**Background**

A supplier of automation to lathe builders needs a collaborative robot arm that loads and unloads turning machines. The lathe builder fits it into its own cell beside the machine, where people work without a fence. Volume is 400 a year. It is a mid-priced product: cost matters, but not ahead of reliability.

**Goals**

- Carry 10 kg at the tool flange, gripper included, with a reach of 1.3 m from the base axis to the wrist.
- Come with a gripper for round blanks of 40 to 120 mm and up to 3 kg, and blow chips away with 6 bar shop air.
- Return to a position within 0.1 mm, so that blanks enter the chuck cleanly.
- Turn at 140°/s or more at the base and shoulder, and 200°/s or more further out.
- Turn 300° or more each way about the base and at the wrist, before any gripper lines are fitted.
- Show its status at the tool end, visible from all round.
- Allow a failed joint drive to be replaced on site within half a day.

**Constraints**

- Stand frame: four M8 screws on a rectangle of 260 by 100 mm. The arm comes with whatever it needs to fit there.
- Tool interface: ISO 9409-1-50-4-M6.
- The customer's cabinet supplies 48 V and 1,200 W in all for the arm, a separate 24 V for the gripper, and a two-channel safety controller.
- Safety to ISO 10218-1 and ISO/TS 15066. Position, speed and torque are reported over two independent channels. The arm holds its pose when power fails.
- Coolant mist and chips, IP54, 5 to 40 °C.
- At most 50 kg with gripper and everything down to the stand frame, so that two people can lift it.
- A snagged gripper line may pull its fixing at the tool end with 150 N along the flange axis.

**Design reasoning**

**What the stretched arm asks**

The worst static case is the arm held level with 10 kg at the flange. I take 88 mm from the base axis to the shoulder axis, 600 mm of upper arm and 614 mm of forearm: 1,302 mm to the wrist. The flange lies another 214 mm out with the tool in line; turning J5 a little adds up to 12 mm, which I neglect.

- Shoulder (J2): the payload gives 10 × 9.81 × 1.428 = 140 N m. With the arm's own weight I estimate 314 N m.
- Elbow (J3): 10 × 9.81 × 0.828 = 81 N m from the payload, and an estimated 141 N m in all.
- Wrist: with J6 offset 72 mm from J5, the flange is at most 226 mm from J5, so the payload asks 22 N m.

**Six axes, with the links side by side**

Six joints give any position and angle in front of the chuck. A seventh would add another drive to a shoulder that is already the limit.

With upper arm and forearm in one plane, the elbow could not fold far. So the upper arm stands beside the column, its middle 184 mm from the base axis, and the elbow brings the forearm back to the centre plane. That leaves 144 − 50 = 94 mm between the upper arm's beam and the forearm's hub on J4.

J1's drive could sit in the shoulder or in the column. It needs 145 mm behind its seam, and room for its plugs. The shoulder offers 143 mm up to its cover, and J2's barrel crosses that space. J1 goes into the column, which is 168 mm high.

**Drives as cartridges**

A direct motor loses at once: J2's motor gives 4.4 N m. A planetary gear with 3 arcminutes of play would let the flange move 1.2 mm at 1,428 mm. Strain wave gears have next to no play and leave a hollow centre for cables.

Each joint is a cartridge with output bearing, gear, frameless motor, brake, encoders and drive board. It is tested on the bench, then screwed into its barrel. Building the parts straight into the castings would save a flange, but not allow a drive to be swapped on site.

| Joint | Gear size, ratio | Lasting / peak, N m | Speed |
|---|---|---|---|
| J1, J2 | 32, 120:1 | 281 / 459 | 163°/s |
| J3 | 25, 100:1 | 140 / 204 | 225°/s |
| J4 to J6 | 20, 100:1 | 52.5 / 95 | 225°/s |

J2's motor can hold 4.4 × 120 × 0.75 = 396 N m; the gear's lasting average sets the 281. Using the large size at J3 would add about 1.6 kg of bought parts at 0.6 m, or 9.5 N m on J2. The small size gives J3 too little.

J1 carries no weight about its axis, but its bearing is tilted with an estimated 349 N m stretched, and up to 490 at the drives' peak or on the brakes. The medium bearing takes 250, the large one 550. J4's bearing sees 106 N m stretched and an estimated 230 at the drives' peak. The single-row small bearing takes 170, so J4 gets two rows, good for 260.

The brakes hold 4 × 120 = 480 N m at J2, 250 at J3 and 80 at the wrist, before friction helps.

**Hollow castings**

The six housings and links are sand cast in A356-T6 and milled at their seats. Milling the base from solid would start from a block of about 17 kg. Die casting needs a costly tool for each shape, which 400 a year hardly repays. Sand cores form the crossed barrels in one piece. The process asks for 1.2° of draft, walls of 4 mm and stock on machined faces. The upper arm has 4.5 mm, so that the metal runs its length.

The upper arm is a box of 80 by 86 mm. At J2's peak it bends with 459,000 / 32,000 = 14 MPa, against a fatigue strength of about 60, so casting thickness governs, not strength. The forearm's box is 72 by 57 mm. It is cranked off J4's axis, which leaves the hub's end open for the screwdriver. Its underside rises 15 mm towards the wrist; level, it would foul the 110 mm tool end as that swings beneath.

Flat covers and round caps in 6061 close the access openings; the base has plates of 5052 sheet.

**Tool end**

A turned head in 6061 carries a ring-shaped lamp board inside a green acrylic ring, which shows status all round. The tool flange closes it and carries the ISO face.

The bought three-finger gripper takes 30 to 135 mm. At a friction of 0.4 its serrated tips hold an estimated 77 N at the smallest grip; with a factor of 2 that is 77 / 9.81 / 2 = 3.9 kg. Air leaves through a 2.5 mm hole in the gripper's adapter.

**Cables that twist**

Two power wires and a bus cable run from board to board through the hollow shafts. Slip rings would allow endless turning, which nobody asks for, and would wear. The harness is rated for 360° of twist a metre. J1 has 1,110 mm free: 360 / 1.11 = 324° a metre. J4 and J5 share 2,100 mm: 720 / 2.1 = 343°. The forearm's share lies in a heat-set spiral.

The gripper's cable and air line run outside in a 28.5 mm hose, so that a customer can change them with the gripper. A steel bracket holds its end.

**Two channels and a safe stop**

Each joint has absolute rings on rotor and output, read by two separate channels. A controller reports one and a monitor the other, both over one CAN line, where a missing frame stops the arm. Torque comes once from the gear's twist between the rings and once from the motor currents; how closely is to be tested. At 19 bits a step at J2 is 1,428 × 2π / 524,288 = 0.017 mm at the flange. A stop cuts motor, enable and brake lines, and springs close the brakes.

**Keeping mist out**

A lip seal closes each turning seam and runs on the hard-anodised gear case. O-rings seal cartridges and most caps; rubber gaskets lie under the flat covers.

**Assembly and service**

1. Build and run in the cartridges, then screw them into base, shoulder, elbow and wrist.
2. Join the links from the base outward, and the tool head last. The links' screws are reached through the openings for caps and covers.
3. Thread and plug the remaining cables, and close the covers.
4. Fit lamp board, ring, flange, gripper and hose.

To replace a drive, open the caps or covers over its link screws and its plugs (for J6's screws, take off the tool flange), unplug its cables, free those in its shaft from their plugs and draw them out, part the link and unscrew the cartridge.

**Check against the brief**

- Reach: met, 1,302 mm.
- Payload: missed at full stretch. By estimate, 10 kg is a lasting load with the flange up to 1.25 m from the base axis, falling to 7.8 kg at 1.52 m. Stretched with 10 kg, J2 needs 314 N m against 281 and J3 141 against 140, so the controller allows that only in passing. Larger gears at J2 and J3, with the same motors and ratios, would cure this and keep the speeds, but in wider and heavier barrels that may use up the 6 kg left below the limit of 50, so I ask the buyer whether 10 kg up to 1.25 m is enough; if not, both drives must change.
- Blanks: size met, 30 to 135 mm; 3.9 kg by estimate, if a level blank is gripped within 40 mm of its centre of mass; grip to be tested. Slim blanks miss that: 3 kg of steel 40 mm thick is 304 mm long, its centre 152 mm from the end, and the tips reach over 58 mm at most. They need a gripper with a longer, firmer grip, so I ask the buyer for the longest blank.
- Chip blowing: 6 bar line and hole provided; effect to be tested.
- Repeatability: to be tested.
- Speed: met joint by joint, 163 and 225°/s. J2 at full speed and lasting torque draws 281 × 2.85 / 0.75 = 1,070 W of the 23 × 48 = 1,104 that the limit under Supply would allow the motors, before the motor's own losses, so it may be slowed a little at that load, and the joints cannot all work that hard at once. At 140°/s it draws 281 × 2.44 / 0.75 = 914 W, which leaves 190 for those losses.
- Turning range: met without gripper and hose, 360° each way. With the gripper on, J5 misses it: the fingertips reach at least 415 mm from J5's axis and would strike the cap at the forearm's elbow end, 395 mm away. Only a longer forearm with a higher beam would clear them, since the open fingers also strike the beam's underside; it would load J2 and J3 further, so I ask the buyer whether J6's 360° will do once the gripper is on. The hose narrows the range further. There are no hard stops; the controller guards the cables.
- Status light: met, a full ring, of which the hose bracket hides 32 mm.
- Drive swap in half a day: to be tested.
- Stand and tool interfaces: met, the stand's through a 19 mm plate of 6061 under the base with four M8 threads on 260 by 100 mm, the tool's with four M6 on a 50 mm circle and a 63 mm pilot.
- Supply: 48 V met, 1,200 W missed as modelled. The motors may draw 25 A, and 50 A for a second; with 1.3 A for boards and brakes that is 26.3 × 48 = 1,262 W, and 2,462 for that second. The controller must slow all joints together before their motors draw more than 23 A, or 24.3 × 48 = 1,166 W in all; this limit isn't in the model yet. The gripper uses the separate 24 V. J2 alone could take nearly all of the 1,200 W.
- Safety: two channels and spring brakes provided; assessment to both standards to be tested. Pose without power: met at a standstill, the brakes holding 480 N m against 314 at J2, 250 against 141 at J3, and 80 against 22 and the wrist's own weight at J5.
- IP54 and 5 to 40 °C: to be tested. The gear's grease also relies on sealant under the gear screws' heads.
- Mass: the budget is 39 kg with plate and gripper. Adding up the pieces gives about 44, still under 50; to be weighed.
- Snagged line: the bracket holds, with about 240 MPa at the screw holes, where its S355 yields at 355; the bought hose clamp is to be tested.
- Cost: not costed; to be worked out before release.

**Open points**

The model that follows still has the drives and the forearm as described here. Three answers from the buyer hold up its release, since the first two may change castings and the third the gripper:

- payload beyond 1.25 m
- J5's range with the gripper on
- longest blank

design.py (build123d, millimetres) builds the pieces and their assembly, and ends with product, the parts list, where each made piece names the folder of its shop programs. Its other words: bodies: what moves as one, the first standing still; joins: how the copies of a body hold; joints: a tree, each at 0 in the pose drawn; couples: gears, screws, belts and cables; cables: drawn only; order: each copy with the way it comes from, and how far; show: about six seconds of the product at work; stands: false if it is held, hung or bolted down; mounted: what a wall, door or bench holds; yearly: how many are made in a year; spec: the ratings, loads, sizes and flows of such a product; drives: what moves each axis; tools: tool points with their payload; unit: two parts of one bought reducer or screw. Part 1 of 4:

FILE: design.py
"""Six-axis collaborative arm for machine tending: 10 kg, 1.3 m, with a three-finger gripper and a dress hose."""

import math
from collections import defaultdict
from functools import cache, partial
from types import SimpleNamespace as Sizes

from build123d import *


# ---------------------------------------------------------------- skeleton
SHOULDER_HEIGHT = 257
SHOULDER_OFFSET = 88  # J1 to J2
UPPER_ARM = 600  # J2 to J3
ELBOW_OFFSET = 80  # J3 to J4
FOREARM = 614  # J3 to J5, along J4
WRIST_OFFSET = 72  # J5 to J6
POSE = (-25, 19, -52, -11, 107, -35)  # J1 to J6, from the arm stretched level along +y

# where each drive's barrel ends, along its axis
SEAM_1, SEAM_2, SEAM_3, SEAM_4, SEAM_5, SEAM_6 = 168, 132, 123, 138, 62, 141
SEAM_GAP = 1

# ---------------------------------------------------------------- shop standards
DRAFT = 1.2
WALL, CORE_ROUND = 4, 3  # of the castings
STOCK, END_STOCK = 2, 3.2  # on cored faces and on end faces that are machined
PRINT = 24  # core prints
LEAD = 0.5  # lead-in chamfers
SLIP, GEAR_SLIP, CARTRIDGE_SLIP = 0.04, 0.02, 0.1  # play of a pilot, on the diameter
PITCH = {3: 0.5, 4: 0.7, 5: 0.8, 6: 1, 8: 1.25, 10: 1.5}
CLEAR = {3: 3.4, 4: 4.5, 5: 5.5, 6: 6.6, 8: 9, 10: 11}
HEAD = {3: 5.5, 4: 7, 5: 8.5, 6: 10, 8: 13, 10: 16}  # ISO 4762, class 12.9, all set with medium thread locker; the head is as high as the thread is thick
KEY = {3: 2.5, 4: 3, 5: 4, 6: 5, 8: 6, 10: 8}
SINK = {3: 6.5, 4: 8, 5: 9.5, 6: 11}  # counterbores
WASHER = {5: (9, 1), 6: (11, 1.6)}  # hardened and captive, under the heads of the links' screws
SUNK_HEAD, SET_SCREW = 8.96, 6  # ISO 10642 M4; length of an ISO 4026 M3
DOWEL, DOWEL_LENGTH, DOWEL_IN, DOWEL_LEAD = 4, 10, 6, 0.4
DIAMOND_LAND, DIAMOND_FLANK = 1, 30  # the diamond pins that clock the links and the foot: width of their lands and angle of their flanks
PIN, PIN_LENGTH, PIN_IN = 3, 8, 5  # the dowels that clock the cartridges and the tool flange

# ---------------------------------------------------------------- drive cartridges
# z = 0 is the seam and +z the way to the link that the drive turns.
EFFICIENCY = 0.75  # of a strain wave gear with its seals
FLANGE_HALF = 4  # the gear case's flange lies this deep in the barrel
GEAR_SCREWS, MOUNT_SCREWS, KEEPER_SCREWS, CUP_SCREWS, CUP_PINS, CAM_SCREWS, PLATE_SCREWS, BRAKE_SCREWS, READER_SCREWS, POSTS = 12, 12, 2, 8, 4, 4, 4, 3, 3, 4
MOUNT_TURN, KEEPER_TURN, PLATE_TURN, BRAKE_TURN, READER_TURN, POST_TURN, LEG_TURN = 15, 90, 15, 0, 90, 38.5, 51.5
FRONT_PILOT, CASE_SPIGOT, LINK_PILOT = 2, 7.5, 2.5
NOSE, NOSE_PLAY, NOSE_LEAD = 8, 0.3, 1  # the output shaft's head leads the link on, before its dowel and its pilot enter
CAM_RELIEF, CAM_HUB, SEAL_WIDE = 1, 5, 4
SNAP, SNAP_GROOVE, SNAP_WIDE, SNAP_GAP = 1.5, 1.6, 2.3, 4  # the snap rings of the front rotor bearing, series SW and SB, without lugs
FRONT_LIP, FRONT_RIM = 1.5, 5  # of the front plate: behind that bearing, and round the motor case
CASE_COLLAR = 6  # of the motor case, for the tie screws
SEAM_SEAL = 3  # the section of the lip seal in a link's skirt
SEAT_CORD, SEAT_GROOVE, SEAT_SQUEEZED, SEAT_GROOVE_LOW = 1, 1.3, 0.8, -2.7  # the O-ring between a cartridge and its barrel
CASE_CORD, CASE_GROOVE, CASE_SQUEEZED = 1.5, 2, 1.2  # the two O-rings of the gear's grease room; width and depth of their grooves
BALL_WIDE, BALL_SECTION, TAIL_WIDE, SPRING_HIGH, SLOTS, POLES, LINER = 7, 6, 4, 2, 18, 20, 0.5
SPRING_THICK, SPRING_WAVES = 0.5, 4  # the wave spring behind the rear rotor bearing
PLATE, PLATE_SPIGOT, PLATE_STEP = 11, 1.5, 2
PCB, RING_HUB, RING_PLAY, ENCODER_GAP = 1.6, 4.5, 0.5, 1.5
CARRIER_FLOOR, CARRIER_RIM, CARRIER_HUB, BUSH, BUSH_COLLAR = 4, 4, 2, 5, 1
BOARD_GAP, BOARD_HOLE, PAD_SHEET = 4, 3.2, 4.5  # the gap pads under the bridges, as sold
BUS_CABLE, THIN_LEAD, BEND = 3.5, 1.6, 3.2  # six cores of 0.25 mm2 in a sleeve; the leads of brake, thermistor and encoder; a bend's radius in diameters
CLIP_WIDE, CLIP_THICK, CLIP_SPACER = 8, 1, 10  # the P-clips that end the service loops of J1 and J6
LOOP_1, LOOP_1_AT, LOOP_1_TOP, LOOP_1_TURNS = 80, -22, 84, 3.5  # the loop in the shoulder: diameter, middle, height and turns
LOOP_6, LOOP_6_RISE, LOOP_6_TURNS = 60, 22, 4.5  # the loop behind J6's board
SPIRAL, SPIRAL_FROM, SPIRAL_LONG, SPIRAL_TURNS = 34, 198, 332, 17.25  # the harness in the forearm's beam: diameter, start along J4, length and turns
ARM_SLACK = 26  # how far the harness snakes to each side in the upper arm


def drive(**given):
    """One size of cartridge, with the places along its axis worked out."""
    s = Sizes(**{"own": given["name"], "rows": 1, **given})
    s.out = s.neck + s.cross_wide  # output face
    s.ring_top = s.out - LINK_PILOT - 1 - s.mount_screw  # the outer ring's face, under the heads of the mounting screws
    s.deck = s.ring_top - s.ring_wide  # its other face, on the gear case
    s.spline_front = s.neck - s.cup
    s.spline_back = s.spline_front - s.spline_wide
    s.case_groove = s.spline_back - 2.5 - CASE_GROOVE
    s.seal_front = s.spline_back - CAM_RELIEF
    s.ball_front = s.seal_front - SEAL_WIDE - SNAP
    s.ball_back = s.ball_front - BALL_WIDE
    s.wall_back = s.ball_back - FRONT_LIP
    s.gear_heads = s.wall_back + s.gear_screw + 0.5  # the gear's screws bear here, sunk in the front plate
    s.gear_front = s.gear_heads + s.gear_long + 0.5  # and end in the gear case's inner flange
    s.stack_front = s.wall_back - 1 - s.winding
    s.inner_seal_front = s.stack_front - s.stack / 2
    s.case_back = s.stack_front - s.stack - s.winding - 1
    s.plate_back = s.case_back - PLATE
    s.rim_back = s.plate_back + PLATE_STEP
    s.brake_back = s.plate_back - s.brake_wide
    s.shaft_front = s.spline_back + 1.5
    s.shaft_back = s.brake_back - RING_PLAY - RING_HUB
    s.ring_back = s.shaft_back - RING_PLAY - RING_HUB  # both encoder rings end here
    s.reader_front = s.ring_back - ENCODER_GAP
    s.floor = s.reader_front - PCB
    s.carrier_back = s.floor - CARRIER_FLOOR
    s.bush_back = s.carrier_back - 0.5 - BUSH
    s.board_front = s.carrier_back - BOARD_GAP
    s.case = s.gear + 5
    s.plate_pcd = s.motor_case + 5
    s.plate = s.plate_pcd + 6
    s.front_plate = max(s.case, s.plate)
    s.front_pilot, s.front_groove = s.race + 6, s.race + 7.2
    s.ball_od = s.shaft + 2 * BALL_SECTION
    s.spring_bore, s.spring = s.ball_od - 4, s.ball_od - 0.6
    s.plate_bore = s.shaft + 7
    s.brake_seat, s.brake_flats, s.ring_seat = s.shaft - 1, s.shaft - 3, s.shaft - 4
    s.cam_pcd = (s.shaft + s.bore) / 2
    s.brake_pcd = s.brake - 8
    s.motor_ring, s.output_ring = s.brake - 18, s.brake - 27
    s.reader_pcd = (s.motor_ring + s.carrier_bore) / 2
    s.leg_pcd = (s.carrier + s.carrier_bore) / 2
    s.bush = s.cable_bore + 2
    s.mouth = max(s.case, s.board) + 2  # the barrel's bore behind the flange
    s.mouth_long = 2 * s.mount_screw + 11
    s.recess = s.flange + 2  # the link's skirt round the flange
    s.seam_seal = s.flange + 2 * SEAM_SEAL
    s.web_back = s.out + s.web
    s.spot = s.link_pcd + WASHER[s.link_screw][0] + 0.5
    s.link_bore = s.bore + 11
    s.lead_r = s.board / 2 - s.lead_slot / 2 - s.lead_room  # the motor's leads pass plate, carrier and board in a notch
    s.plate_notch = s.stator / 2 + 4 - s.lead_slot
    s.mount_thread = math.ceil(s.mount_long - s.ring_top - FLANGE_HALF + 1.5 * PITCH[s.mount_screw])
    s.plate_thread = math.ceil(s.plate_long + s.rim_back - s.wall_back + FRONT_RIM + 1.5 * PITCH[3])
    s.link_thread = math.ceil(s.link_long - s.web - WASHER[s.link_screw][1] + 1.5)
    s.dowel_turn = 180 / s.link_screws
    s.rated = min(s.motor_torque * s.ratio * EFFICIENCY, s.gear_average)
    return s


# Gears: gear_average limits a cycle's mean torque, weighted by speed, so it doesn't bind at a standstill; peak is allowed in every cycle, and twice that in a stop.
# Motors: at a standstill they hold 396 N m at J2, 187 at J3 and 52 at J4 to J6 for good.
# Payload against reach, gripper included: 10 kg with the flange up to 1.25 m from J1, 8.6 kg at 1.4 m and 7.8 kg stretched, at 1.52 m. That keeps J2 and J3 within gear_average.
# The gripper with its heaviest blank asks 258 and 111 N m of them at most. Stretched with 10 kg, which is allowed only in passing, it is 314 and 141.
# The controller holds to that curve, keeps each cycle's mean under gear_average, and reads the windings' thermistors.
# Output bearings: stretched with 10 kg, J1 is tilted with 349 N m and J4 with 106; at the drives' peak torque or on the brakes, with up to 490 and 230.
LARGE = drive(name="Large", barrel=150, flange=140, mount_pcd=130, mount_screw=5, mount_long=30, keeper_long=20, neck=8,
              size=32, ratio=120, gear=110, gear_pcd=100, gear_screw=5, gear_long=35, spline_wide=14, cup=23.8, teeth_d=81.28, case_bore=84, case_ring=107,
              boss=52, boss_thick=7, bore=26, boss_pcd=40, cup_screw=8, cup_long=16, cup_pin=5, cup_pin_pcd=45,
              cross_wide=18, ring_wide=13.5, race=108, roller=8, tilt=550, front_ring=115, inner=78, link_pcd=62, link_screw=6, link_screws=14, link_long=25, web=12,
              stator=94, stack=32, winding=5.5, stator_bore=66, rotor_bore=51, motor_case=100, plate_long=55, shaft=40, snap_shaft=38.5, snap_bore=53.5, spring_free=3.8,
              tube=25, tail_od=32, inner_seal_wide=4, cable_bore=21, power_wire=3.2, phase_wire=2.6,
              brake=70, brake_wide=21, brake_long=30, carrier=88, carrier_bore=73, window=43, leg_long=45, post_pcd=80, board=94, board_bore=28, lead_slot=10, lead_room=1,
              motor_torque=4.4, rpm=3300, gear_average=281, brake_torque=4, peak=459, speed=163,
              grams=Sizes(spline=440, cup=150, cam=260, outer=570, inner=880, stator=540, windings=275, rotor=270, brake=410, disc=45))
MEDIUM = drive(name="Medium", barrel=124, flange=114, mount_pcd=104, mount_screw=4, mount_long=25, keeper_long=16, neck=8,
               size=25, ratio=100, gear=85, gear_pcd=75, gear_screw=4, gear_long=30, spline_wide=10, cup=21.8, teeth_d=63.5, case_bore=66, case_ring=82,
               boss=40, boss_thick=5.5, bore=20, boss_pcd=30, cup_screw=6, cup_long=12, cup_pin=4, cup_pin_pcd=34,
               cross_wide=14, ring_wide=10.5, race=85, roller=6, tilt=250, front_ring=92, inner=56, link_pcd=44, link_screw=6, link_screws=10, link_long=20, web=10,
               stator=76, stack=32, winding=5, stator_bore=53, rotor_bore=40, motor_case=81, plate_long=55, shaft=35, snap_shaft=33.8, snap_bore=48.2, spring_free=3.3,
               tube=17, tail_od=23, inner_seal_wide=3, cable_bore=14, power_wire=3.2, phase_wire=2.6,
               brake=68, brake_wide=21, brake_long=30, carrier=88, carrier_bore=73, window=43, leg_long=45, post_pcd=80, board=94, board_bore=28, lead_slot=10, lead_room=1,
               motor_torque=2.5, rpm=3800, gear_average=140, brake_torque=2.5, peak=204, speed=225,
               grams=Sizes(spline=180, cup=75, cam=140, outer=320, inner=410, stator=355, windings=190, rotor=170, brake=340, disc=40))
SMALL = drive(name="Small", barrel=100, flange=90, mount_pcd=83, mount_screw=3, mount_long=45, keeper_long=16, neck=28,
              size=20, ratio=100, gear=70, gear_pcd=62, gear_screw=3, gear_long=25, spline_wide=7.5, cup=21.3, teeth_d=50.8, case_bore=54, case_ring=67,
              boss=32, boss_thick=4.5, bore=16, boss_pcd=24, cup_screw=5, cup_long=10, cup_pin=3, cup_pin_pcd=27,
              cross_wide=12, ring_wide=11.5, race=67, roller=6, tilt=170, front_ring=74, inner=46, link_pcd=36, link_screw=5, link_screws=8, link_long=16, web=8,
              stator=60, stack=14, winding=4.5, stator_bore=43, rotor_bore=33, motor_case=64, plate_long=35, shaft=30, snap_shaft=29, snap_bore=43.2, spring_free=2.9,
              tube=15, tail_od=21, inner_seal_wide=3, cable_bore=12, power_wire=1.8, phase_wire=1.6,
              brake=58, brake_wide=11, brake_long=20, carrier=74, carrier_bore=60, window=34, leg_long=35, post_pcd=66, board=74, board_bore=19, lead_slot=7, lead_room=0,
              motor_torque=0.7, rpm=4000, gear_average=64, brake_torque=0.8, peak=95, speed=225,
              grams=Sizes(spline=100, cup=50, cam=80, outer=210, inner=260, stator=95, windings=85, rotor=75, brake=140, disc=20))
DRIVES = (LARGE, MEDIUM, SMALL)
# J4 carries the whole forearm. It is the small cartridge with a longer output bearing of two rows, on a shorter gear case.
ROLL_OWN = ("gear case", "output bearing outer ring", "output bearing inner ring")
ROLL = drive(**vars(SMALL) | dict(own="J4", rows=2, roller=5, ring_wide=17.5, tilt=260, keeper_long=25, grams=Sizes(**vars(SMALL.grams) | dict(outer=320, inner=310))))

# ---------------------------------------------------------------- drive boards
# Side-entry sockets, keyed and latched, whose plugs take crimp contacts: how far a plug goes in and stands out, its contacts (aside, over the board; in the order plus, return or W, V, U) and the socket's pegs (behind the mouth, aside).
MEGA_FIT_6 = Sizes(deep=11, out=11, contacts=[(aside, high) for high in (4, 9.5) for aside in (-5.7, 0, 5.7)], pegs=[(8.65, -5.7), (8.65, 5.7)])  # Molex 76825-0006
MEGA_FIT_2 = Sizes(deep=11, out=11, contacts=[(0, 9.5), (0, 4)], pegs=[(8.65, 0)])  # Molex 76825-0002, 26 A
MICRO_FIT_3 = Sizes(deep=6, out=8, contacts=[(aside, 2.7) for aside in (-3, 0, 3)], pegs=[(4.6, 0)])  # Molex 43650-0300
MICRO_FIT_2 = Sizes(deep=6, out=8, contacts=[(-1.5, 2.7), (1.5, 2.7)], pegs=[(4.6, 0)])  # Molex 43650-0200, 10.5 A on 18 AWG with insulation to 1.85
PICO_LOCK = Sizes(deep=0, out=3, contacts=[(0, 2.2)], pegs=[])  # Molex 504050-0691, 3 A
PEG, UPRIGHT_PLUG = 3, 5
# Each socket: its kind, the middle of its mouth and the angle that this faces. brake and encoder: upright sockets. bridges: the three half bridges, each over a gap pad.
LARGE.layout = MEDIUM.layout = Sizes(
    size=LARGE, motor=(MEGA_FIT_6, -34, 5, 90), shaft_power=(MEGA_FIT_2, -19.5, 5, 90), shaft_bus=(PICO_LOCK, 24, 14, 90),
    chain_power=(MEGA_FIT_2, -6, -40, 270), wrist_power=(MICRO_FIT_2, 5, -44, 270), chain_bus=(PICO_LOCK, -19, -38, 270),
    brake=(10, 38.8), encoder=(20, 31.2), bridges=[(31, 3), (30, -11), (13.5, -23.5)], pad=(18, 10))
# The small board's chain sockets stand so far in that their leads turn up within the cartridge's diameter.
SMALL.layout = ROLL.layout = Sizes(
    size=SMALL, motor=(MICRO_FIT_3, 5.5, 21.5, 180), shaft_power=(MICRO_FIT_2, -16.5, -2, 270), shaft_bus=(PICO_LOCK, 27, -8, 270),
    chain_power=(MICRO_FIT_2, 4.5, -22, 270), wrist_power=None, chain_bus=(PICO_LOCK, -9.5, -20, 270),
    brake=(-12.5, 17), encoder=(21.5, 11.5), bridges=[(-26.5, 13), (27, 2), (-26, -12)], pad=(12, 7))

# ---------------------------------------------------------------- covers and caps
COVER, COVER_ROUND, COVER_FLOOR = 6.35, 4, 3
GASKET, GASKET_SHEET, SOFT_SHEET = 0.8, 1, 1.2  # a gasket as squeezed; rubber of 50 Shore A as cut; foam as cut
COVER_INSET, COVER_RIM, RIM_DEEP = 7, 12, 11  # screws and opening from the edge; depth of the rim under a cover
COVER_THREAD, COVER_SINK = 7, 3.2
CAP, CAP_THICK, CAP_PCD, CAP_SCREWS, CAP_TURN = 100, 7, 84, 6, 0
CAP_BORE, CAP_SPIGOT, CAP_HOLLOW = 75, 6, 64
CAP_LOOSE = 78  # the bore in the forearm's first hub stays as cast, since the beam keeps the spindle off; a gasket seals that cap
CORD, GROOVE_WIDE = 2, 2.65  # O-rings, squeezed by a fifth
CAP_RING, CAP_GROOVE = 71, 71.8
PRY_WIDE, PRY_HIGH, PRY_IN, PRY_TURN = 10, 1.2, 3, 90  # two notches under a cap's rim take a blade

# ---------------------------------------------------------------- twin housings
# The first barrel stands along z, from its seam up to a slanted cover. The second lies along x at y = offset.
# out: the side of x on which the second drive's seam lies; rear: its barrel's other end; web: the block that joins the barrels.
SHOULDER = Sizes(name="shoulder", first=LARGE, second=LARGE, first_end=SHOULDER_HEIGHT - SEAM_1, offset=SHOULDER_OFFSET, out=-1, second_end=SEAM_2, rear=78,
                 top=54, slant=16, web_half=62, web_far=73, web_corner=14, screw_turns=(-90, -45, 0))
ELBOW = Sizes(name="elbow", first=MEDIUM, second=SMALL, first_end=SEAM_3, offset=ELBOW_OFFSET, out=1, second_end=SEAM_4, rear=77,
              top=42, slant=7, web_half=52, web_far=72, web_corner=14, screw_turns=(-90, -25, 30))
WRIST = Sizes(name="wrist", first=SMALL, second=SMALL, first_end=SEAM_5, offset=WRIST_OFFSET, out=1, second_end=SEAM_6, rear=55,
              top=37, slant=12, web_half=44, web_far=63, web_corner=14, screw_turns=(-90, -30, 18))
WEB_ROUND, BLEND = 5, 4
SIDE_CORNER, SIDE_CORNER_AT, SIDE_BOSS, SIDE_BLEND = 30, (28, 33), 40, 6  # the shoulder's side cover: corner radius and centre (y, z); where its boss starts, and its blend
SIDE_SCREW_TURNS, SIDE_SCREW_FLAT = (22, 66, 112), 30

# ---------------------------------------------------------------- base
FOOT, FOOT_THICK, FOOT_CORNER, FOOT_BOLTS, FOOT_SPOT = 182, 11, 16, 145, 1.5
FOOT_SEAT, FOOT_DOWEL, FOOT_DOWELS = 22, 6, 170
STAND_LONG, STAND_WIDE, STAND_THICK, STAND_CORNER, STAND_SHIFT = 300, 200, 19.05, 16, -40  # the stand's top plate; its middle lies left of J1
STAND_SCREWS, STAND_HOLE = (260, 100), 148  # threads underneath for the stand's frame, and the way to the board of J1 from below
BOX_WIDE, BOX_FRONT, BOX_HIGH, BOX_ROUND = 82, 112, 81, 8
PANEL_WIDE, PANEL_HIGH, PANEL_Z, PANEL_THICK, PANEL_CORNER, PANEL_INSET = 70, 64, 42, 3.04, 4, 5
WINDOW_WIDE, WINDOW_HIGH, WINDOW_CORNER = 62, 48, 8
POWER_AT, SIGNAL_AT = (-16, 8), (17, 4)  # on the connector plate
POWER_HOLE, POWER_FLANGE, POWER_SCREWS = 20, 28, 21
SIGNAL_HOLE, SIGNAL_SCREWS = 20, 30
FLOOR_BORE, FLOOR_RING, FLOOR_RECESS, FLOOR_DEEP, FLOOR_PCD, FLOOR_SCREWS, FLOOR_THICK = 124, 17, 147, 6, 136, 6, 1.9

# ---------------------------------------------------------------- upper arm and forearm
ARM_MIDDLE, ARM_WIDE, ARM_HIGH, ARM_CORNER, ARM_BLEND = 184, 80, 86, 12, 6
ARM_WALL = 4.5  # thicker than the other castings', so that the melt runs the beam's length
SHOULDER_HUB, SHOULDER_HUB_NOSE, SHOULDER_HUB_END = 118, 52, 112  # length, length of its rounded part, diameter at its end
ELBOW_HUB, ELBOW_HUB_NOSE, ELBOW_HUB_END = 116, 8, 112
FORE_WIDE, FORE_HIGH, FORE_CORNER, FORE_UNDER, FORE_RISE = 72, 57, 11, 53, 15  # underside over J4 at the elbow, and its rise to the wrist
FORE_START, FORE_HUB = 150, 73

# ---------------------------------------------------------------- tool end; z = 0 is the seam of J6
HEAD_STEP, HEAD_NECK, HEAD_DECK, HEAD_RIM, HEAD_TOP, HEAD_SLOT = 35, 98, 47, 62, 57, 8
LIGHT_RING = 110
HEAD_TURN = 22.5  # of the head's screws, so that the tool board's cables pass between two of them
NECK_RING, NECK_GROOVE, NECK_GROOVE_LOW = 94, 94.9, 41.5  # the O-ring under the light ring
FLANGE_THICK, FLANGE_PCD, FLANGE_SCREWS, FLANGE_TURN, FLANGE_SPIGOT = 10, 53, 8, 22.5, 2
FLANGE_POCKET, FLANGE_POCKET_DEEP, FLANGE_WAY, FLANGE_PIN_TURN = 38, 8, 26, 180  # room for the cable's bend, how far out its way runs, and the dowel in the head
ISO_PILOT, ISO_HIGH, ISO_PCD, ISO_RECESS, ISO_DOWEL = 63, 6, 50, 31.5, 6  # ISO 9409-1-50-4-M6
TOOL_FACE = HEAD_TOP + FLANGE_THICK + ISO_HIGH
TOOL_BOARD, TOOL_BOARD_BORE, TOOL_BOARD_PCD, TOOL_SPACER, TOOL_SOCKET_X = 97, 63, 84, 2, 37
ADAPTER, ADAPTER_FLOOR, ADAPTER_CUP, ADAPTER_SKIRT, ADAPTER_TURN = 82, 12, 14, 4, 90
AIR_TURN, AIR_SPOT, AIR_SEAT, AIR_THREAD, AIR_JET, AIR_JET_AT = 144, 10, 0.5, 4.5, 2.5, 37.3  # port and blow hole in the adapter, between two of the gripper's lobes
GRIPPER, GRIPPER_BODY, GRIPPER_LONG = 70, 89, 131
LOBE, LOBE_PCD, LOBE_TURN, LOBE_LONG = 40, 68, -36, 26
SUN, PINION, GEAR_WIDE, GEAR_DEEP = 44, 24, 8, 10  # pitch diameters of the gears that turn the fingers
FINGER, FINGER_RISE, FINGER_TURN, FINGER_TIP, TIP_LONG = 41, 26, 107, 13, 32
TIP_PITCH, TIP_TOOTH = 2, 0.6  # serrations that bite through the oil on a blank
BRACKET_THICK, BRACKET_WIDE, BRACKET_BEND, BRACKET_CORNER, BRACKET_SINK = 4.76, 32, 6.8, 3, 9
BRACKET_FOOT, BRACKET_KNEE, BRACKET_BACK, BRACKET_TOP, BRACKET_END, BRACKET_SCREWS = 42, 62, 38, 120, 100, (9, 48.5)

# ---------------------------------------------------------------- dress hose
HOSE, CLAMP_RING, CLAMP_LONG, CLAMP_HIGH, CLAMP_FOOT, SADDLE = 28.5, 48, 30, 56, 30, (50, 36, 6)
STRAP_WIDE, STRAP_THICK, BUCKLE = 25, 1.5, (13, 32, 4)
ARM_CLAMPS, FORE_CLAMP = (96, 430), 372
END_CLAMP_HIGH, END_CLAMP_AT, END_CLAMP_SCREWS, END_CAP = 38, 84, 18, 11  # the flared cap on the hose's end is one with the clamp
HOSE_RISE = [(-210, -95, -4), (-200, -90, 97), (-182, -50, 187), (-166, 26, 274), (-146, 110, 341)]
HOSE_ARCH = [(88, 670, 581), (148, 745, 669), (198, 790, 694), (253, 845, 650), (300, 880, 550), (338, 893, 445), (382, 890, 362)]
HOSE_LOOP = [(388, 975, 273), (322, 975, 239), (271, 975, 166), (308, 990, 90), (380, 1005, 78), (438, 1025, 136), (426, 1060, 228), (385, 1120, 285)]

UP = (Align.CENTER, Align.CENTER, Align.MIN)
DOWN = (Align.CENTER, Align.CENTER, Align.MAX)
SLOPE = math.tan(math.radians(DRAFT))


# ================================================================ modelling helpers
def polar(d, turn):
    return d / 2 * math.cos(math.radians(turn)), d / 2 * math.sin(math.radians(turn))


def circle_of(pcd, count, turn=0):
    return [polar(pcd, turn + 360 * k / count) for k in range(count)]


def broken(profile):
    """A turned profile of (diameter, z) corners, with the chamfer cut that a third number asks for."""
    out = []
    for k, (d, z, *size) in enumerate(profile):
        for d2, z2, *_ in (profile[k - 1], profile[(k + 1) % len(profile)]) if size else ():
            share = size[0] / math.hypot((d2 - d) / 2, z2 - z)
            out.append((d + (d2 - d) * share, z + (z2 - z) * share))
        out += [] if size else [(d, z)]
    return out


def half_section(profile):
    with BuildSketch(Plane.XZ) as section:
        with BuildLine():
            Polyline([(d / 2, z) for d, z in broken(profile)], close=True)
        make_face()
    return section.sketch


def turned(*profile):
    """The solid of a turned profile, about z."""
    with BuildPart() as part:
        revolve(half_section(profile), Axis.Z)
    return part.part


def ring(outer, bore, low, high, edge=0.3):
    return turned((bore, low, edge), (outer, low, edge), (outer, high, edge), (bore, high, edge))


def groove(d, low, wide=GROOVE_WIDE):
    """What an O-ring's groove takes from a spigot."""
    return turned((d, low), (d + 10, low), (d + 10, low + wide), (d, low + wide))


def belt(circles):
    """The outline round circles (x, y, r) that are listed counterclockwise: for each, the angles at which its arc starts and ends."""
    leave = [math.degrees(math.atan2(b[1] - a[1], b[0] - a[0]) - math.acos((a[2] - b[2]) / math.dist(a[:2], b[:2]))) for a, b in zip(circles, circles[1:] + circles[:1])]
    return [(*c, leave[k - 1], leave[k - 1] + (leave[k] - leave[k - 1]) % 360) for k, c in enumerate(circles)]


def belt_sketch(circles, plane=Plane.XY):
    with BuildSketch(plane) as sketch:
        with BuildLine():
            arcs = [CenterArc((x, y), r, start, end - start) for x, y, r, start, end in belt(circles)]
            for a, b in zip(arcs, arcs[1:] + arcs[:1]):
                Line(a @ 1, b @ 0)
        make_face()
    return sketch.sketch


def oblong(wide, high, corner, x=0, y=0):
    """A rectangle with round corners, as circles for a belt."""
    return [(x + i * (wide / 2 - corner), y + j * (high / 2 - corner), corner) for i, j in ((1, -1), (1, 1), (-1, 1), (-1, -1))]


def drilled(d, depth, points, z=0, way=-1):
    """Cuts holes into the face at z of the part being built, down (-1) or up (1)."""
    with Locations([(x, y, z) for x, y in points]):
        Cylinder(d / 2, depth, align=DOWN if way < 0 else UP, mode=Mode.SUBTRACT)


def tap_drill_depth(size, depth):
    return depth + 3 * PITCH[size]


@cache
def thread_hole(size, depth):
    """A blind tapped hole, down from z = 0."""
    core, deep = size - PITCH[size], tap_drill_depth(size, depth)
    return turned((0, 0), (size, 0), (size, -depth), (core, -depth), (core, -deep), (0, -deep))


def tapped(size, depth, points, at):
    """Cuts blind tapped holes into the face that is the xy plane of at."""
    add([at * Pos(x, y) * thread_hole(size, depth) for x, y in points], mode=Mode.SUBTRACT)


def dowel_hole(d, depth, at):
    """Cuts a reamed hole, with its lead-in, into the face that is the xy plane of at."""
    add(at * turned((0, 0), (d + 2 * DOWEL_LEAD, 0), (d, -DOWEL_LEAD), (d, -depth), (0, -depth)), mode=Mode.SUBTRACT)


def blend(part, kept, size):
    """Fillets the edges along which a casting's bodies meet: those that none of the kept bodies had."""
    old = [edge for body in kept for edge in body.edges()]
    fillet([edge for edge in part.edges() if all(other.distance_to(edge @ 0.37) > 1e-3 for other in old)], size)


def frame(origin, z, x):
    return Location(Plane(origin, x_dir=x, z_dir=z))


def facing_back(z):
    return frame((0, 0, z), (0, 0, -1), (1, 0, 0))


def mirrored(points):
    """The same points, as seen from the back."""
    return [(x, -y) for x, y in points]


# ================================================================ seats that every casting shares
def mouth_core(s, inside):
    """Profile of the core in a drive's mouth, from its print to where the barrel's bore is inside wide."""
    cored = s.mouth - 2 * STOCK
    return [(0, PRINT), (cored - 6, PRINT), (cored, STOCK + 1), (cored, -s.mouth_long), (inside, -s.mouth_long - (inside - cored) / 2)]


def skirt_core(s):
    """Profile of the core in a link's skirt and through its web."""
    cored, floor, neck = s.recess - 2 * STOCK, s.out - LINK_PILOT - STOCK, s.link_bore - 2 * STOCK
    return [(0, -PRINT), (cored - 6, -PRINT), (cored - 1, -STOCK - 1), (cored - 3, floor, 3), (neck, floor), (neck, s.web_back + STOCK)]


def cap_core(inside, z, cored=CAP_BORE - 2 * STOCK):
    """Profile of the core under a round cap whose seat lies at z."""
    return [(inside, z - RIM_DEEP, 3), (cored, z - RIM_DEEP), (cored, z + STOCK + 1), (cored - 6, z + PRINT), (0, z + PRINT)]


def mount_points(s):
    return circle_of(s.mount_pcd, MOUNT_SCREWS, MOUNT_TURN)


def link_points(s):
    return circle_of(s.link_pcd, s.link_screws)


def cap_points():
    return circle_of(CAP_PCD, CAP_SCREWS, CAP_TURN)


def pin_point(s):
    return polar(s.mount_pcd, 0)


def cut_drive_seat(s, at):
    """Pilot, bore, dowel hole and threads that take a cartridge."""
    pilot, deep, shoulder = s.flange, s.mouth_long + 4, at * Pos(0, 0, -FLANGE_HALF)
    add(at * turned((0, 0), (pilot + 2 * LEAD, 0), (pilot, -LEAD), (pilot, -FLANGE_HALF), (s.mouth, -FLANGE_HALF), (s.mouth, -deep), (0, -deep)), mode=Mode.SUBTRACT)
    tapped(s.mount_screw, s.mount_thread, mount_points(s), shoulder)
    add(shoulder * Pos(*pin_point(s)) * turned((0, 0), (PIN - 0.02, 0), (PIN - 0.02, -PIN_IN), (0, -PIN_IN)), mode=Mode.SUBTRACT)


def link_seat(s):
    floor, pilot, dowel = s.out - LINK_PILOT, s.inner + SLIP, DOWEL + 0.02
    with BuildPart() as seat:
        add(turned((0, SEAM_GAP), (s.seam_seal + 2 * LEAD, SEAM_GAP), (s.seam_seal, SEAM_GAP + LEAD), (s.seam_seal, SEAM_GAP + SEAL_WIDE), (s.recess, SEAM_GAP + SEAL_WIDE),
                   (s.recess, floor), (pilot, floor, LEAD), (pilot, s.out), (s.link_bore, s.out, LEAD),
                   (s.link_bore, s.web_back), (s.spot, s.web_back), (s.spot, s.web_back + STOCK + 1), (0, s.web_back + STOCK + 1)))
        with Locations([(x, y, s.out) for x, y in link_points(s)]):
            Cylinder(CLEAR[s.link_screw] / 2, s.web, align=UP)
        add(Pos(*polar(s.link_pcd, s.dowel_turn), s.out) * turned((0, 0), (dowel + 2 * DOWEL_LEAD, 0), (dowel, DOWEL_LEAD), (dowel, s.web), (0, s.web)))
    return seat.part


def cut_link_seat(s, at):
    """Skirt with its seal's seat, pilot, screw holes and dowel hole by which a link sits on a drive's output."""
    add(at * link_seat(s), mode=Mode.SUBTRACT)


def cut_cap_seat(at, sunk=False):
    """Bore and threads for a round cap; sunk: it lies flush in a rounded hub, with a way for a blade to each of its notches."""
    rim = [(0, CAP_THICK + 1), (CAP + 1, CAP_THICK + 1), (CAP + 1, 0)] if sunk else [(0, 0)]
    add(at * turned(*rim, (CAP_BORE + 2 * LEAD, 0), (CAP_BORE, -LEAD), (CAP_BORE, -RIM_DEEP - 1), (0, -RIM_DEEP - 1)), mode=Mode.SUBTRACT)
    tapped(3, COVER_THREAD, cap_points(), at)
    if sunk:
        with Locations(at * Rot(0, 0, PRY_TURN)):
            Box(LARGE.barrel, PRY_WIDE, CAP_THICK + 1, align=UP, mode=Mode.SUBTRACT)


# ================================================================ base
BASE_SEAT = frame((0, 0, SEAM_1), (0, 0, 1), (-1, 0, 0))
BASE_FLOOR = frame((0, 0, FLOOR_DEEP), (0, 0, -1), (1, 0, 0))
PANEL = frame((0, -BOX_FRONT, PANEL_Z), (0, -1, 0), (1, 0, 0))
FOOT_POINTS = [(i * FOOT_BOLTS / 2, j * FOOT_BOLTS / 2) for i in (-1, 1) for j in (-1, 1)]
FOOT_DOWEL_POINTS = [(i * FOOT_DOWELS / 2, 0) for i in (-1, 1)]
PANEL_POINTS = [(i * (PANEL_WIDE / 2 - PANEL_INSET), j * (PANEL_HIGH / 2 - PANEL_INSET)) for i in (-1, 1) for j in (-1, 1)]
FLOOR_POINTS = circle_of(FLOOR_PCD, FLOOR_SCREWS)


def base_outside(stock=0):
    """The base's skin; stock: what the casting has more on its machined faces."""
    parting, front = Plane.XY.offset(-END_STOCK), BOX_FRONT + END_STOCK
    with BuildPart() as box:
        extrude(belt_sketch(oblong(BOX_WIDE + 3, front, BOX_ROUND, 0, -front / 2), parting), BOX_HIGH + END_STOCK, taper=DRAFT)
        fillet(box.faces().sort_by(Axis.Z)[-1].edges(), BOX_ROUND - 1)
    with BuildPart() as foot:
        extrude(belt_sketch(oblong(FOOT, FOOT, FOOT_CORNER), parting), FOOT_THICK + END_STOCK, taper=2)
        fillet(foot.faces().sort_by(Axis.Z)[-1].edges(), 2)
    column = turned((0, 0), (LARGE.barrel + 2 * SLOPE * SEAM_1, 0), (LARGE.barrel - 2 * SLOPE * stock, SEAM_1 + stock), (0, SEAM_1 + stock))
    with BuildPart() as base:
        add([column, foot.part])
        fillet(base.edges().filter_by(GeomType.CIRCLE).filter_by(lambda e: e.radius > LARGE.barrel / 2).filter_by_position(Axis.Z, FOOT_THICK - 0.1, FOOT_THICK + 0.1), 3)
        bodies = (base.part, box.part)
        add(box.part)
        fillet([e for e in new_edges(*bodies, combined=base.part) if e.center().Z > 1], 2.5)
        if not stock:
            split(bisect_by=Plane.XY)
    return base.part


def base_core():
    inside = LARGE.barrel - 2 * WALL
    with BuildPart() as core:
        add(turned(*[(d, z + SEAM_1) for d, z in mouth_core(LARGE, inside + 1)], (inside + 2 * SLOPE * (SEAM_1 - FLOOR_RING), FLOOR_RING, 4),
                   (FLOOR_BORE, FLOOR_RING), (FLOOR_BORE, -STOCK - 1), (FLOOR_BORE - 6, -PRINT), (0, -PRINT)))
        with BuildPart() as pocket:
            with Locations((0, -(BOX_FRONT - RIM_DEEP) / 2, PANEL_Z)):
                Box(BOX_WIDE - 3 * WALL, BOX_FRONT - RIM_DEEP, PANEL_HIGH - 2)
            fillet(pocket.edges(), 4)
    return core.part


def make_base():
    with BuildPart() as base:
        add(base_outside())
        add(base_core(), mode=Mode.SUBTRACT)
        cut_drive_seat(LARGE, BASE_SEAT)
        drilled(CLEAR[10], FOOT_THICK, FOOT_POINTS, FOOT_THICK)
        drilled(FOOT_SEAT, FOOT_SPOT + 3, FOOT_POINTS, FOOT_THICK + 3)
        drilled(FOOT_DOWEL + 0.02, FOOT_THICK + 3, FOOT_DOWEL_POINTS, FOOT_THICK + 3)
        drilled(FLOOR_RECESS, FLOOR_DEEP, [(0, 0)], FLOOR_DEEP)
        tapped(3, COVER_THREAD, FLOOR_POINTS, BASE_FLOOR)
        with BuildSketch(Plane(PANEL)):  # the connector plate's face
            Rectangle(2 * BOX_WIDE, 2 * BOX_HIGH + 20)
        extrude(amount=10, mode=Mode.SUBTRACT)
        extrude(belt_sketch(oblong(WINDOW_WIDE, WINDOW_HIGH, WINDOW_CORNER), Plane(PANEL)), -RIM_DEEP - 3, mode=Mode.SUBTRACT)
        tapped(3, COVER_THREAD, PANEL_POINTS, PANEL)
    return base.part


def power_points():
    return [(POWER_AT[0] + x, POWER_AT[1] + y) for x, y in circle_of(POWER_SCREWS * math.sqrt(2), 4, 45)]


def signal_points():
    return [(SIGNAL_AT[0] + x, SIGNAL_AT[1] + y) for x, y in circle_of(SIGNAL_SCREWS, 2, 90)]


def make_connector_plate():
    with BuildPart() as plate:
        extrude(belt_sketch(oblong(PANEL_WIDE, PANEL_HIGH, PANEL_CORNER)), PANEL_THICK)
        drilled(CLEAR[3], PANEL_THICK, PANEL_POINTS, PANEL_THICK)
        drilled(POWER_HOLE, PANEL_THICK, [POWER_AT], PANEL_THICK)
        drilled(SIGNAL_HOLE, PANEL_THICK, [SIGNAL_AT], PANEL_THICK)
        drilled(3, PANEL_THICK, power_points() + signal_points(), PANEL_THICK)
    return plate.part


def make_connector_gasket():
    with BuildPart() as gasket:
        extrude(belt_sketch(oblong(PANEL_WIDE, PANEL_HIGH, PANEL_CORNER)), GASKET_SHEET)
        extrude(belt_sketch(oblong(WINDOW_WIDE, WINDOW_HIGH, WINDOW_CORNER)), GASKET_SHEET, mode=Mode.SUBTRACT)
        drilled(CLEAR[3], GASKET_SHEET, PANEL_POINTS, GASKET_SHEET)
    return gasket.part


def make_bottom_gasket():
    with BuildPart() as gasket:
        Cylinder(FLOOR_RECESS / 2 - 0.5, GASKET_SHEET, align=UP)
        Hole(FLOOR_BORE / 2)
        drilled(CLEAR[3], GASKET_SHEET, FLOOR_POINTS, GASKET_SHEET)
    return gasket.part


def make_bottom_plate():
    with BuildPart() as plate:
        Cylinder(FLOOR_RECESS / 2 - 0.5, FLOOR_THICK, align=UP)
        drilled(CLEAR[3], FLOOR_THICK, FLOOR_POINTS, FLOOR_THICK)
    return plate.part


STAND_POINTS = [(STAND_SHIFT + i * STAND_SCREWS[0] / 2, j * STAND_SCREWS[1] / 2) for i in (-1, 1) for j in (-1, 1)]
STAND_OUTLINE = oblong(STAND_LONG, STAND_WIDE, STAND_CORNER, STAND_SHIFT)


def make_stand_plate():
    """The robot's foot stands on z = 0."""
    with BuildPart() as plate:
        extrude(belt_sketch(STAND_OUTLINE), -STAND_THICK)
        chamfer(plate.faces().sort_by(Axis.Z)[-1].edges(), 1)
        drilled(STAND_HOLE, STAND_THICK, [(0, 0)])
        drilled(10, STAND_THICK, FOOT_POINTS)
        drilled(FOOT_DOWEL - 0.02, STAND_THICK, FOOT_DOWEL_POINTS)
        tapped(8, 12, STAND_POINTS, facing_back(-STAND_THICK))
    return plate.part


# ================================================================ twin housings: shoulder, elbow and wrist
def first_seat(t):
    """The first barrel's seam. The shoulder sits there on J1's output; elbow and wrist hold a cartridge there."""
    return frame((0, 0, -t.first_end), (0, 0, 1 if t is SHOULDER else -1), (-1, 0, 0))


def second_seat(t):
    return frame((t.out * t.second_end, t.offset, 0), (t.out, 0, 0), (0, 0, -1))


def rear_seat(t):
    return frame((-t.out * t.rear, t.offset, 0), (-t.out, 0, 0), (0, 1, 0))


def top_seat(t):
    return Pos(0, 0, t.top) * Rot(t.slant, 0, 0)


# The clip that ends J1's service loop stands on the shoulder's web, in an M4 thread
BUNDLE, SHOULDER_WEB = 7.4, LARGE.web_back + STOCK - LARGE.out + LINK_PILOT
SHOULDER_CLIP = Pos(LOOP_1 / 2 + (BUNDLE + CLIP_WIDE) / 2 + CLIP_THICK, LOOP_1_AT, LARGE.web_back + STOCK - SHOULDER.first_end)


def web_circles(t, radius, inset=0, y=0):
    corner = max(t.web_corner - inset, 7)
    x, far = t.web_half - inset - corner, t.web_far - inset - corner
    return [(0, y, radius - inset), (x, far, corner), (-x, far, corner)]


def top_circles(t, inset=0):
    """Outline of the slanted cover, in its own plane."""
    r = t.first.barrel / 2 + (t.first_end - t.top) * SLOPE
    slant = math.radians(t.slant)
    return web_circles(t, r, inset, r - r / math.cos(slant))

def top_points(t):
    (_, y, r), (x, far, corner), _ = top_circles(t, COVER_INSET)
    half = [(px, y + py) for px, py in (polar(2 * r, turn) for turn in t.screw_turns[1:])] + [(x + corner / math.sqrt(2), far + corner / math.sqrt(2))]
    return [(0, y - r), *half, (0, far + corner), *[(-px, py) for px, py in reversed(half)]]


def side_circles(inset=0):
    """Outline of the shoulder's side cover, about J2; x is the arm's forward."""
    y, z = SIDE_CORNER_AT
    return [(0, 0, LARGE.barrel / 2 - inset), (y - SHOULDER_OFFSET, z, SIDE_CORNER - inset), (y - SHOULDER_OFFSET, -z, SIDE_CORNER - inset)]


def side_points():
    half = [polar(LARGE.barrel - 2 * COVER_INSET, turn) for turn in SIDE_SCREW_TURNS] + [(SIDE_CORNER_AT[0] - SIDE_CORNER - SHOULDER_OFFSET + COVER_INSET + 2, SIDE_SCREW_FLAT)]
    return half + [(x, -y) for x, y in reversed(half)]


def twin_web(t, inset, low, high):
    """The block between the barrels, drafted both ways from z = 0."""
    circles = web_circles(t, t.first.barrel / 2 + t.first_end * SLOPE - 1, inset)
    with BuildPart() as web:
        extrude(belt_sketch(circles), high, taper=DRAFT)
        extrude(belt_sketch(circles), -low, taper=DRAFT)
        fillet(web.faces().sort_by(Axis.Z)[0].edges(), WEB_ROUND)
    return web.part


def twin_barrel(t, inset, low, high):
    widest = t.first.barrel - 2 * inset + 2 * t.first_end * SLOPE
    return turned((0, -low), (widest - 2 * low * SLOPE, -low), (widest, 0), (widest - 2 * high * SLOPE, high), (0, high))


def side_blend(barrel, past):
    """The shoulder's first barrel with the near end of the side cover's boss, which flows into it."""
    with BuildPart() as boss:
        extrude(belt_sketch(side_circles()[1:], Plane(rear_seat(SHOULDER)).offset(past)), -SHOULDER.rear - past)
    with BuildPart() as both:
        add([barrel, boss.part])
        blend(both, (barrel, boss.part), SIDE_BLEND)
    return both.part


def twin_outside(t, stock=0):
    """A twin housing's skin; stock: what the casting has more on its machined faces."""
    high, past, far = t.top + 40, 8, -t.rear - t.second_end - stock
    barrel = twin_barrel(t, 0, t.first_end - SEAM_GAP * (t is SHOULDER) + stock, high)
    with BuildPart() as first:
        add([barrel, twin_web(t, 0, t.second.barrel / 2 - 4, high)])
    second = rear_seat(t) * turned((0, past), (t.second.barrel, past), (t.second.barrel, far), (0, far))
    with BuildPart() as housing:
        add([first.part, second])
        blend(housing, (first.part, second), BLEND)
        if t is SHOULDER:
            extrude(belt_sketch(side_circles(), Plane(rear_seat(t)).offset(past)), SIDE_BOSS - t.rear - past)
            add(side_blend(barrel, past))
        for seat in (top_seat(t), rear_seat(t)):
            split(bisect_by=Plane(seat).offset(stock), keep=Keep.BOTTOM)
    return housing.part


def twin_core(t):
    a, b = t.first, t.second
    inside, length = b.barrel - 2 * WALL, t.rear + t.second_end
    with BuildPart() as core:
        if t is SHOULDER:
            low = t.first_end - a.web_back - STOCK
            add([twin_barrel(t, WALL, low, t.top + 40), twin_web(t, WALL, low - 1, t.top + 40)])
        else:
            low = t.first_end - a.mouth_long - (a.barrel - a.mouth) / 2
            add([twin_barrel(t, WALL, low, t.top + 40), twin_web(t, WALL, b.barrel / 2 - 4 - WALL, t.top + 40)])
        under_rim = Plane(top_seat(t)).offset(-RIM_DEEP)
        split(bisect_by=under_rim, keep=Keep.BOTTOM)
        fillet(core.faces().filter_by(under_rim).edges(), CORE_ROUND)
        if t is SHOULDER:
            add(first_seat(t) * turned(*skirt_core(a), (0, a.web_back + STOCK)))
            with BuildPart() as lying:
                add(second_seat(t) * turned(*mouth_core(b, inside), (inside, RIM_DEEP - length, 3), (0, RIM_DEEP - length)))
                add(turned((0, -low), (a.barrel, -low, 7), (a.barrel, -low - t.first_end), (0, -low - t.first_end)), mode=Mode.SUBTRACT)  # the web that sits on J1 stays, bevelled for J2's motor
            extrude(belt_sketch(side_circles(), Plane(rear_seat(t))), -RIM_DEEP, mode=Mode.SUBTRACT)
            extrude(belt_sketch(side_circles(COVER_RIM), Plane(rear_seat(t)).offset(PRINT)), SIDE_BOSS - t.rear - PRINT)
        else:
            widest = a.barrel - 2 * WALL + 2 * (t.first_end - low) * SLOPE
            add(first_seat(t) * turned(*mouth_core(a, widest), (widest, low - t.first_end), (0, low - t.first_end)))
            add(second_seat(t) * turned(*mouth_core(b, inside), *[(d, -length - z, *edge) for d, z, *edge in cap_core(inside, 0)]))
        extrude(belt_sketch(top_circles(t), Plane(top_seat(t))), -RIM_DEEP, mode=Mode.SUBTRACT)  # the rim for the cover's screws runs all round
        extrude(belt_sketch(top_circles(t, COVER_RIM), Plane(Pos(0, 0, -RIM_DEEP - 1) * top_seat(t))), RIM_DEEP + PRINT, dir=(0, 0, 1))
    return core.part


def make_twin_housing(t):
    with BuildPart() as housing:
        add(twin_outside(t))
        add(twin_core(t), mode=Mode.SUBTRACT)
        cut_drive_seat(t.second, second_seat(t))
        tapped(3, COVER_THREAD, top_points(t), top_seat(t))
        if t is SHOULDER:
            cut_link_seat(t.first, first_seat(t))
            with Locations(SHOULDER_CLIP):
                Cylinder(2, SHOULDER_WEB, align=DOWN, mode=Mode.SUBTRACT)
            tapped(3, COVER_THREAD, side_points(), rear_seat(t))
        else:
            cut_drive_seat(t.first, first_seat(t))
            cut_cap_seat(rear_seat(t))
    return housing.part


make_shoulder, make_elbow, make_wrist = (partial(make_twin_housing, t) for t in (SHOULDER, ELBOW, WRIST))


def flat_cover(circles, points):
    """A flat cover with a round edge, hollow inside its gasket's land; circles(inset) is its outline."""
    with BuildPart() as cover:
        extrude(belt_sketch(circles(0)), COVER)
        fillet(cover.faces().sort_by(Axis.Z)[-1].edges(), COVER_ROUND)
        extrude(belt_sketch(circles(COVER_RIM + 1)), COVER - COVER_FLOOR, mode=Mode.SUBTRACT)
        drilled(CLEAR[3], COVER, points, COVER)
        drilled(SINK[3], COVER_SINK, points, COVER)
    return cover.part


def flat_gasket(circles, points):
    with BuildPart() as gasket:
        extrude(belt_sketch(circles(0.5)), GASKET_SHEET)
        extrude(belt_sketch(circles(COVER_RIM + 1)), GASKET_SHEET, mode=Mode.SUBTRACT)
        drilled(CLEAR[3], GASKET_SHEET, points, GASKET_SHEET)
    return gasket.part


def make_top_cover(t):
    return flat_cover(partial(top_circles, t), top_points(t))


def make_top_gasket(t):
    return flat_gasket(partial(top_circles, t), top_points(t))


def make_side_cover():
    return flat_cover(side_circles, side_points())


def make_side_gasket():
    return flat_gasket(side_circles, side_points())


CAP_PROFILE = [(0, CAP_THICK), (CAP, CAP_THICK), (CAP, 0), (CAP_BORE - 0.1, 0), (CAP_BORE - 0.1, -CAP_SPIGOT, LEAD), (CAP_HOLLOW, -CAP_SPIGOT, LEAD),
               (CAP_HOLLOW, CAP_THICK - COVER_FLOOR), (0, CAP_THICK - COVER_FLOOR)]
CAP_GROOVE_LOW = -4.2


def make_round_cap():
    with BuildPart() as cap:
        revolve(half_section(CAP_PROFILE), Axis.Z)
        fillet(cap.faces().sort_by(Axis.Z)[-1].edges(), COVER_ROUND)
        add(groove(CAP_GROOVE, CAP_GROOVE_LOW), mode=Mode.SUBTRACT)
        drilled(CLEAR[3], CAP_THICK, cap_points(), CAP_THICK)
        drilled(SINK[3], COVER_SINK, cap_points(), CAP_THICK)
        with BuildSketch():
            with PolarLocations(CAP / 2 - PRY_IN + PRY_WIDE / 2, 2, PRY_TURN):
                Circle(PRY_WIDE / 2)
        extrude(amount=PRY_HIGH, mode=Mode.SUBTRACT)
    return cap.part


def make_cap_gasket():
    with BuildPart() as gasket:
        Cylinder(CAP / 2 - 0.5, GASKET_SHEET, align=UP)
        Hole(CAP_BORE / 2)
        drilled(CLEAR[3], GASKET_SHEET, cap_points(), GASKET_SHEET)
    return gasket.part


# ================================================================ upper arm: along y, from J2 to J3
ARM_HUBS = ((LARGE, frame((-SEAM_2, 0, 0), (-1, 0, 0), (0, 1, 0)), SHOULDER_HUB, SHOULDER_HUB_NOSE, SHOULDER_HUB_END),
            (MEDIUM, frame((-SEAM_3, UPPER_ARM, 0), (-1, 0, 0), (0, 1, 0)), ELBOW_HUB, ELBOW_HUB_NOSE, ELBOW_HUB_END))


def rounded_hub(barrel, start, length, nose, end):
    """A barrel whose far end rounds off, over nose, to the diameter end."""
    with BuildPart() as hub:
        with BuildSketch(Plane.XZ):
            with BuildLine():
                side = Polyline((end / 2, length), (0, length), (0, start), (barrel / 2, start), (barrel / 2, length - nose))
                TangentArc(side @ 1, side @ 0, tangent=(0, 1))
            make_face()
        revolve(axis=Axis.Z)
    return hub.part


def beam_section(plane, across, along, corner):
    """A box beam's section: along is its size along the pull (the plane's y), across its size at the parting, from which the sides lean in."""
    lean = along / 2 * SLOPE
    with BuildSketch(plane) as section:
        Polygon((across / 2, 0), (across / 2 - lean, along / 2), (lean - across / 2, along / 2), (-across / 2, 0), (lean - across / 2, -along / 2), (across / 2 - lean, -along / 2), align=None)
        fillet(section.vertices().filter_by(lambda v: abs(v.Y) > 1), corner)
    return section.sketch


def arm_beam(inset):
    with BuildPart() as beam:
        extrude(beam_section(Plane.XZ.shift_origin((-ARM_MIDDLE, 0, 0)), ARM_WIDE - 2 * inset, ARM_HIGH - 2 * inset, ARM_CORNER - inset), UPPER_ARM, dir=(0, 1, 0))
    return beam.part


def upper_arm_outside(stock=0):
    bodies = [arm_beam(0), *[at * rounded_hub(s.barrel, SEAM_GAP - stock, length, nose, end) for s, at, length, nose, end in ARM_HUBS]]
    with BuildPart() as arm:
        add(bodies)
        blend(arm, bodies, ARM_BLEND)
    return arm.part


def upper_arm_core():
    with BuildPart() as core:
        with BuildPart() as way:
            add(arm_beam(ARM_WALL))
            for s, at, *_ in ARM_HUBS:  # skirt and web stay whole
                add(at * turned((0, 0), (s.barrel, 0), (s.barrel, s.web_back + STOCK), (0, s.web_back + STOCK)), mode=Mode.SUBTRACT)
        for s, at, length, nose, end in ARM_HUBS:
            seat = length - CAP_THICK
            with BuildPart() as room:
                add(at * rounded_hub(s.barrel - 2 * ARM_WALL, s.web_back + STOCK, length, nose, end - 2 * ARM_WALL - 1))
                split(bisect_by=Plane(at).offset(seat - RIM_DEEP), keep=Keep.BOTTOM)
                fillet(room.faces().filter_by(Plane(at)).edges(), CORE_ROUND)
            add(at * turned(*skirt_core(s), (s.link_bore - 2 * STOCK, seat - RIM_DEEP - 1), (CAP_BORE - 2 * STOCK, seat - RIM_DEEP - 1), *cap_core(0, length)[2:]))
    return core.part


def make_upper_arm():
    with BuildPart() as arm:
        add(upper_arm_outside())
        add(upper_arm_core(), mode=Mode.SUBTRACT)
        for s, at, length, *_ in ARM_HUBS:
            cut_link_seat(s, at)
            cut_cap_seat(at * Pos(0, 0, length - CAP_THICK), sunk=True)
    return arm.part


# ================================================================ forearm: J4 is its y axis, and the beam runs beside it
FORE_HUBS = (frame((0, SEAM_4, 0), (0, 1, 0), (1, 0, 0)), frame((0, FOREARM, SEAM_5), (0, 0, 1), (1, 0, 0)))


def fore_beam(inset):
    """The beam with the crank that carries it on the first hub: one side view, drafted both ways from x = 0."""
    back, knee, under, top = FORE_START + inset, SEAM_4 + FORE_HUB - BLEND - inset, FORE_UNDER + inset, FORE_UNDER + FORE_HIGH - inset
    with BuildPart() as beam:
        with BuildSketch(Plane.YZ) as side:
            Polygon((back, 0), (knee, 0), (knee, under), (FOREARM, under + FORE_RISE), (FOREARM, top + FORE_RISE), (back, top), align=None)
            fillet(side.vertices().sort_by_distance((back, top, 0))[0], FORE_CORNER + 4 - inset)
            fillet(side.vertices().sort_by_distance((knee, under, 0))[0], BLEND + inset)
        extrude(amount=FORE_WIDE / 2 - inset, both=True, taper=DRAFT)
        flanks = beam.faces().sort_by(Axis.X)
        fillet([e for flank in (flanks[0], flanks[-1]) for e in flank.edges() if e.center().Z > 5 and e.center().Y < FOREARM - 5], FORE_CORNER - inset)
    return beam.part


def forearm_outside(stock=0):
    hub = turned((0, SEAM_GAP - stock), (SMALL.barrel, SEAM_GAP - stock), (SMALL.barrel, FORE_HUB), (0, FORE_HUB))
    bodies = [fore_beam(0), *[at * hub for at in FORE_HUBS]]
    with BuildPart() as arm:
        add(bodies)
        blend(arm, bodies, 3)
    return arm.part


def forearm_core():
    s = SMALL
    with BuildPart() as core:
        with BuildPart() as way:
            add(fore_beam(WALL))
            for at in FORE_HUBS:  # skirt, web and the cap's rim stay whole
                for low, high in ((0, s.out + 3), (FORE_HUB - RIM_DEEP, FORE_HUB)):
                    add(at * turned((0, low), (s.barrel + 1, low), (s.barrel + 1, high), (0, high)), mode=Mode.SUBTRACT)
                add(at * turned((0, 0), (s.spot + 20, 0), (s.spot + 20, s.web_back + STOCK), (0, s.web_back + STOCK)), mode=Mode.SUBTRACT)
        for at, cored in zip(FORE_HUBS, (CAP_LOOSE, CAP_BORE - 2 * STOCK)):
            add(at * turned(*skirt_core(s), (s.barrel - 2 * WALL, s.web_back + STOCK, 3), *cap_core(s.barrel - 2 * WALL, FORE_HUB, cored)))
    return core.part


def make_forearm():
    with BuildPart() as arm:
        add(forearm_outside())
        add(forearm_core(), mode=Mode.SUBTRACT)
        for at in FORE_HUBS:
            cut_link_seat(SMALL, at)
        tapped(3, COVER_THREAD, cap_points(), FORE_HUBS[0] * Pos(0, 0, FORE_HUB))
        cut_cap_seat(FORE_HUBS[1] * Pos(0, 0, FORE_HUB))
    return arm.part


# ================================================================ drive cartridge, made pieces
def gear_points(s):
    return circle_of(s.gear_pcd, GEAR_SCREWS)


def cup_points(s):
    return circle_of(s.boss_pcd, CUP_SCREWS, 180 / CUP_SCREWS)


def cup_pin_points(s):
    return circle_of(s.cup_pin_pcd, CUP_PINS, 180 / CUP_PINS)


def cup_thread(s):
    return s.cup_long - s.boss_thick + 2


def cam_points(s):
    return circle_of(s.cam_pcd, CAM_SCREWS)


def plate_points(s):
    return circle_of(s.plate_pcd, PLATE_SCREWS, PLATE_TURN)


def brake_points(s):
    return circle_of(s.brake_pcd, BRAKE_SCREWS, BRAKE_TURN)


def keeper_points(s):
    """Two screws keep the output bearing on the gear case until the cartridge is mounted."""
    return circle_of(s.mount_pcd, KEEPER_SCREWS, KEEPER_TURN)


def keeper_thread(s):
    return min(s.deck + FLANGE_HALF, max(8, s.keeper_long - s.ring_wide + 1.5))


def reader_points(s):
    return circle_of(s.reader_pcd, READER_SCREWS, READER_TURN)


def leg_points(s):
    """As seen from the back, like the posts."""
    return circle_of(s.leg_pcd, POSTS, LEG_TURN)
